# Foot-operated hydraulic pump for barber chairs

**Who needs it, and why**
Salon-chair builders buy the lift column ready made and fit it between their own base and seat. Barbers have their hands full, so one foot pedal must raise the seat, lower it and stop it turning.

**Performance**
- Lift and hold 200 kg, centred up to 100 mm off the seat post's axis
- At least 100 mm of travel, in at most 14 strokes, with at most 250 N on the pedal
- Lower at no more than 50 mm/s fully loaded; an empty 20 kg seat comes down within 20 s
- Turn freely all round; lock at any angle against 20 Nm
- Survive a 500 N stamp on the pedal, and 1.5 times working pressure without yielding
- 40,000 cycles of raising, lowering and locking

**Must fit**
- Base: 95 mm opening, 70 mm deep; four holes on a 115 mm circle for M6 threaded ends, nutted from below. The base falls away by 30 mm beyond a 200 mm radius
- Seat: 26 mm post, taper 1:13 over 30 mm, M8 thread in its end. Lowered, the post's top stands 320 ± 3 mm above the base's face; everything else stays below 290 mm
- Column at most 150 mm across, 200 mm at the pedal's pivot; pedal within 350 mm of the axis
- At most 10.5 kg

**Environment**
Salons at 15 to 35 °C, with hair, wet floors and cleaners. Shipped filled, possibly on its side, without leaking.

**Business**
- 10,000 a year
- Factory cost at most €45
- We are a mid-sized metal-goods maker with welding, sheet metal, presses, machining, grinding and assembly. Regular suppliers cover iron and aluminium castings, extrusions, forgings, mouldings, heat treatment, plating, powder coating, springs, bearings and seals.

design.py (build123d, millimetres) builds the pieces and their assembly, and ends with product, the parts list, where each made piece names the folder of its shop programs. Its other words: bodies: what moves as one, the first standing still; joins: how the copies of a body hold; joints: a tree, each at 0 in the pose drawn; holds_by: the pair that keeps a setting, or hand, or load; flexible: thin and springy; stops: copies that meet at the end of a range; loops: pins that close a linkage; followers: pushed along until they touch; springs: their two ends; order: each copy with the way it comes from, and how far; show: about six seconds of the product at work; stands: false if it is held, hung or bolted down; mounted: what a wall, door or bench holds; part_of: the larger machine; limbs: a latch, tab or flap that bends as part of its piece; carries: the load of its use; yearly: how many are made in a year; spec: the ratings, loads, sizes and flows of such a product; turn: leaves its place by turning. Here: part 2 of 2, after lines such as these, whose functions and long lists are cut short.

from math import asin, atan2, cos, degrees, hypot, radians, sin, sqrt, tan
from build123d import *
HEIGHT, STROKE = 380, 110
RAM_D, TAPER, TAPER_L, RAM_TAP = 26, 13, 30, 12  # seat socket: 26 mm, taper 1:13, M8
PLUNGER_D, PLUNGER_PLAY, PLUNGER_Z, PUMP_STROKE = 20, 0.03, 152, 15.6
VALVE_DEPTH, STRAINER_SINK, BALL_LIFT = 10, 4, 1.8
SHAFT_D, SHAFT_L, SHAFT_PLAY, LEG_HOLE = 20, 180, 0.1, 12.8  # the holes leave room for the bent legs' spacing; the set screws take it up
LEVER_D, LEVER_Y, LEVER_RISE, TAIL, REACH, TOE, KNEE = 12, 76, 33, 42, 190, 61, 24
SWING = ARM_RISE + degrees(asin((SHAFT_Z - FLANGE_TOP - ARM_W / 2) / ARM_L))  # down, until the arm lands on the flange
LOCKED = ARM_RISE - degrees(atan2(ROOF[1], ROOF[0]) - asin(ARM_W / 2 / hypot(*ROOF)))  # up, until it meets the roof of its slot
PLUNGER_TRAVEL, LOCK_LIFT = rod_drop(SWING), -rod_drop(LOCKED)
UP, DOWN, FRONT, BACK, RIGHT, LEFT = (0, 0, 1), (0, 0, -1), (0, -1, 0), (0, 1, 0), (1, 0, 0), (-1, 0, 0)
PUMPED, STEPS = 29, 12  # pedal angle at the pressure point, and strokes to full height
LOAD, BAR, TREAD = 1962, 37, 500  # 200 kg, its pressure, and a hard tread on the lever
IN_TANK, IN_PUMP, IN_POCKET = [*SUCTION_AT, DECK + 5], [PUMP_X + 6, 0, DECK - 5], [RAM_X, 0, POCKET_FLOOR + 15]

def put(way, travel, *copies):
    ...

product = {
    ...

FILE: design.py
    "order": [
        {"put": ["Body-1"]},
        put(LEFT, 20, "Passage plug-1"), put(FRONT, 20, "Passage plug-2"),
        put(UP, 100, "Mounting screw-1", "Mounting screw-2", "Mounting screw-3", "Mounting screw-4"),
        put(UP, 50, "Valve spring-1", "Valve spring-2"), put(UP, 50, "Valve ball-1", "Valve ball-2"), put(UP, 40, "Valve seat-1", "Valve seat-2"),
        put(UP, 20, "Strainer-1"), put(UP, 30, "Barrel-1"), put(UP, 30, "Return spring-1"),
        {"group": "plunger", "steps": [{"put": ["Plunger head-1"]}, put(UP, 10, "Vent seal-1"), put(DOWN, 40, "Lowering spring-1"), put(DOWN, 20, "Stop washer-1"),
                                       put(DOWN, 20, "Plunger-1")]}, put(UP, 100, "@plunger"),
        {"group": "ram", "steps": [{"put": ["Ram-1"]}, put(DOWN, 20, "Stop ring-1")]}, put(UP, 220, "@ram"),
        {"group": "sleeve", "steps": [{"put": ["Ram sleeve-1"]}, put(DOWN, 30, "Glide ring seal-1"), put(DOWN, 30, "Glide ring-1"), put(DOWN, 20, "Sleeve seal-1")]},
        put(UP, 260, "@sleeve"), put(UP, 250, "Tank seal-1"), put(UP, 250, "Tank-1"),
        {"group": "head", "steps": [{"put": ["Head-1"]}, put(DOWN, 20, "Tank seal-2"), put(DOWN, 20, "Ram seal-1"), put(UP, 20, "Wiper-1"),
                                    put(RIGHT, 50, "Brake pad-1"), put(DOWN, 100, "Push rod-1")]}, put(UP, 170, "@head"),
        put(UP, 90, "Bolt seal-1", "Bolt seal-2"), put(UP, 90, "Bolt washer-1", "Bolt washer-2", "Plug washer-1"), put(UP, 200, "Tie bolt-1", "Tie bolt-2"),
        put(RIGHT, 70, "Pump arm-1"), put(FRONT, 170, "Pedal shaft-1"), put(DOWN, 120, "Cross pin-1"),
        put(FRONT, 70, "Brake lever-1"), put(RIGHT, 50, "Adjusting screw-1", "Adjusting screw-2"),
        put(RIGHT, 70, "Link-1", "Link-2"), put(FRONT, 40, "Link pin-1", "Link pin-2"), put(RIGHT, 30, "Clip-1", "Clip-2"),
        {"put": ["Fill plug-1"], "path": [[0, 0, 15], [0, 40, 0]]},  # once the pump is filled, primed and let down again
        put(UP, 330, "Shroud-1"), put(UP, 20, "Shroud screw-1"), put(UP, 20, "Cap-1"),
        put((cos(radians(LEVER_RISE)), 0, sin(radians(LEVER_RISE))), 120, "Foot lever-1"),
        put(FRONT, 20, "Set screw-1"), put(BACK, 20, "Set screw-2"),
    ],
    "show": [
        *[step for n in range(1, STEPS + 1) for step in ({"move": {"pedal": PUMPED, "lift.slide": n * STROKE / STEPS}, "seconds": 0.25}, {"move": {"pedal": 0}, "seconds": 0.15})],
        {"move": {"lift.turn": 180}, "seconds": 0.6},
        {"move": {"pedal": LOCKED}, "seconds": 0.4},
        {"move": {"pedal": SWING}, "seconds": 0.5},
        {"move": {"lift.slide": 0}, "seconds": 1.5},
        {"move": {"pedal": 0, "lift.turn": 0}, "seconds": 0.5},
    ],
    "carries": [{"on": ["Ram-1"], "newtons": LOAD}],
    "spec": {
        "size": [None, SHAFT_L, HEIGHT], "grams": 8500, "mates": [["Ram-1", "M8"], ["Body-1", "PCD 115"]],
        "work": [{"drive": "pedal", "by": "foot", "out": "plunge", "travel": PLUNGER_TRAVEL, "newtons": LOAD * (PLUNGER_D / RAM_D) ** 2}],
        "loads": [{"joint": "pedal", "newtons": TREAD}, *[{"in": copy, "bar": BAR} for copy in ("Barrel-1", "Ram sleeve-1")]],
        "flows": [
            {"of": "oil", "bar": 1, "in": IN_TANK, "out": IN_PUMP, "open": {"suction": BALL_LIFT}, "shut": {"suction": 0}},
            {"of": "oil", "bar": BAR, "in": IN_PUMP, "out": IN_POCKET, "open": {"delivery": BALL_LIFT}, "shut": {"delivery": 0}},
            {"of": "oil", "bar": BAR, "in": IN_POCKET, "out": IN_TANK, "open": {"pedal": SWING}, "shut": {"pedal": 0}}],
    },
}
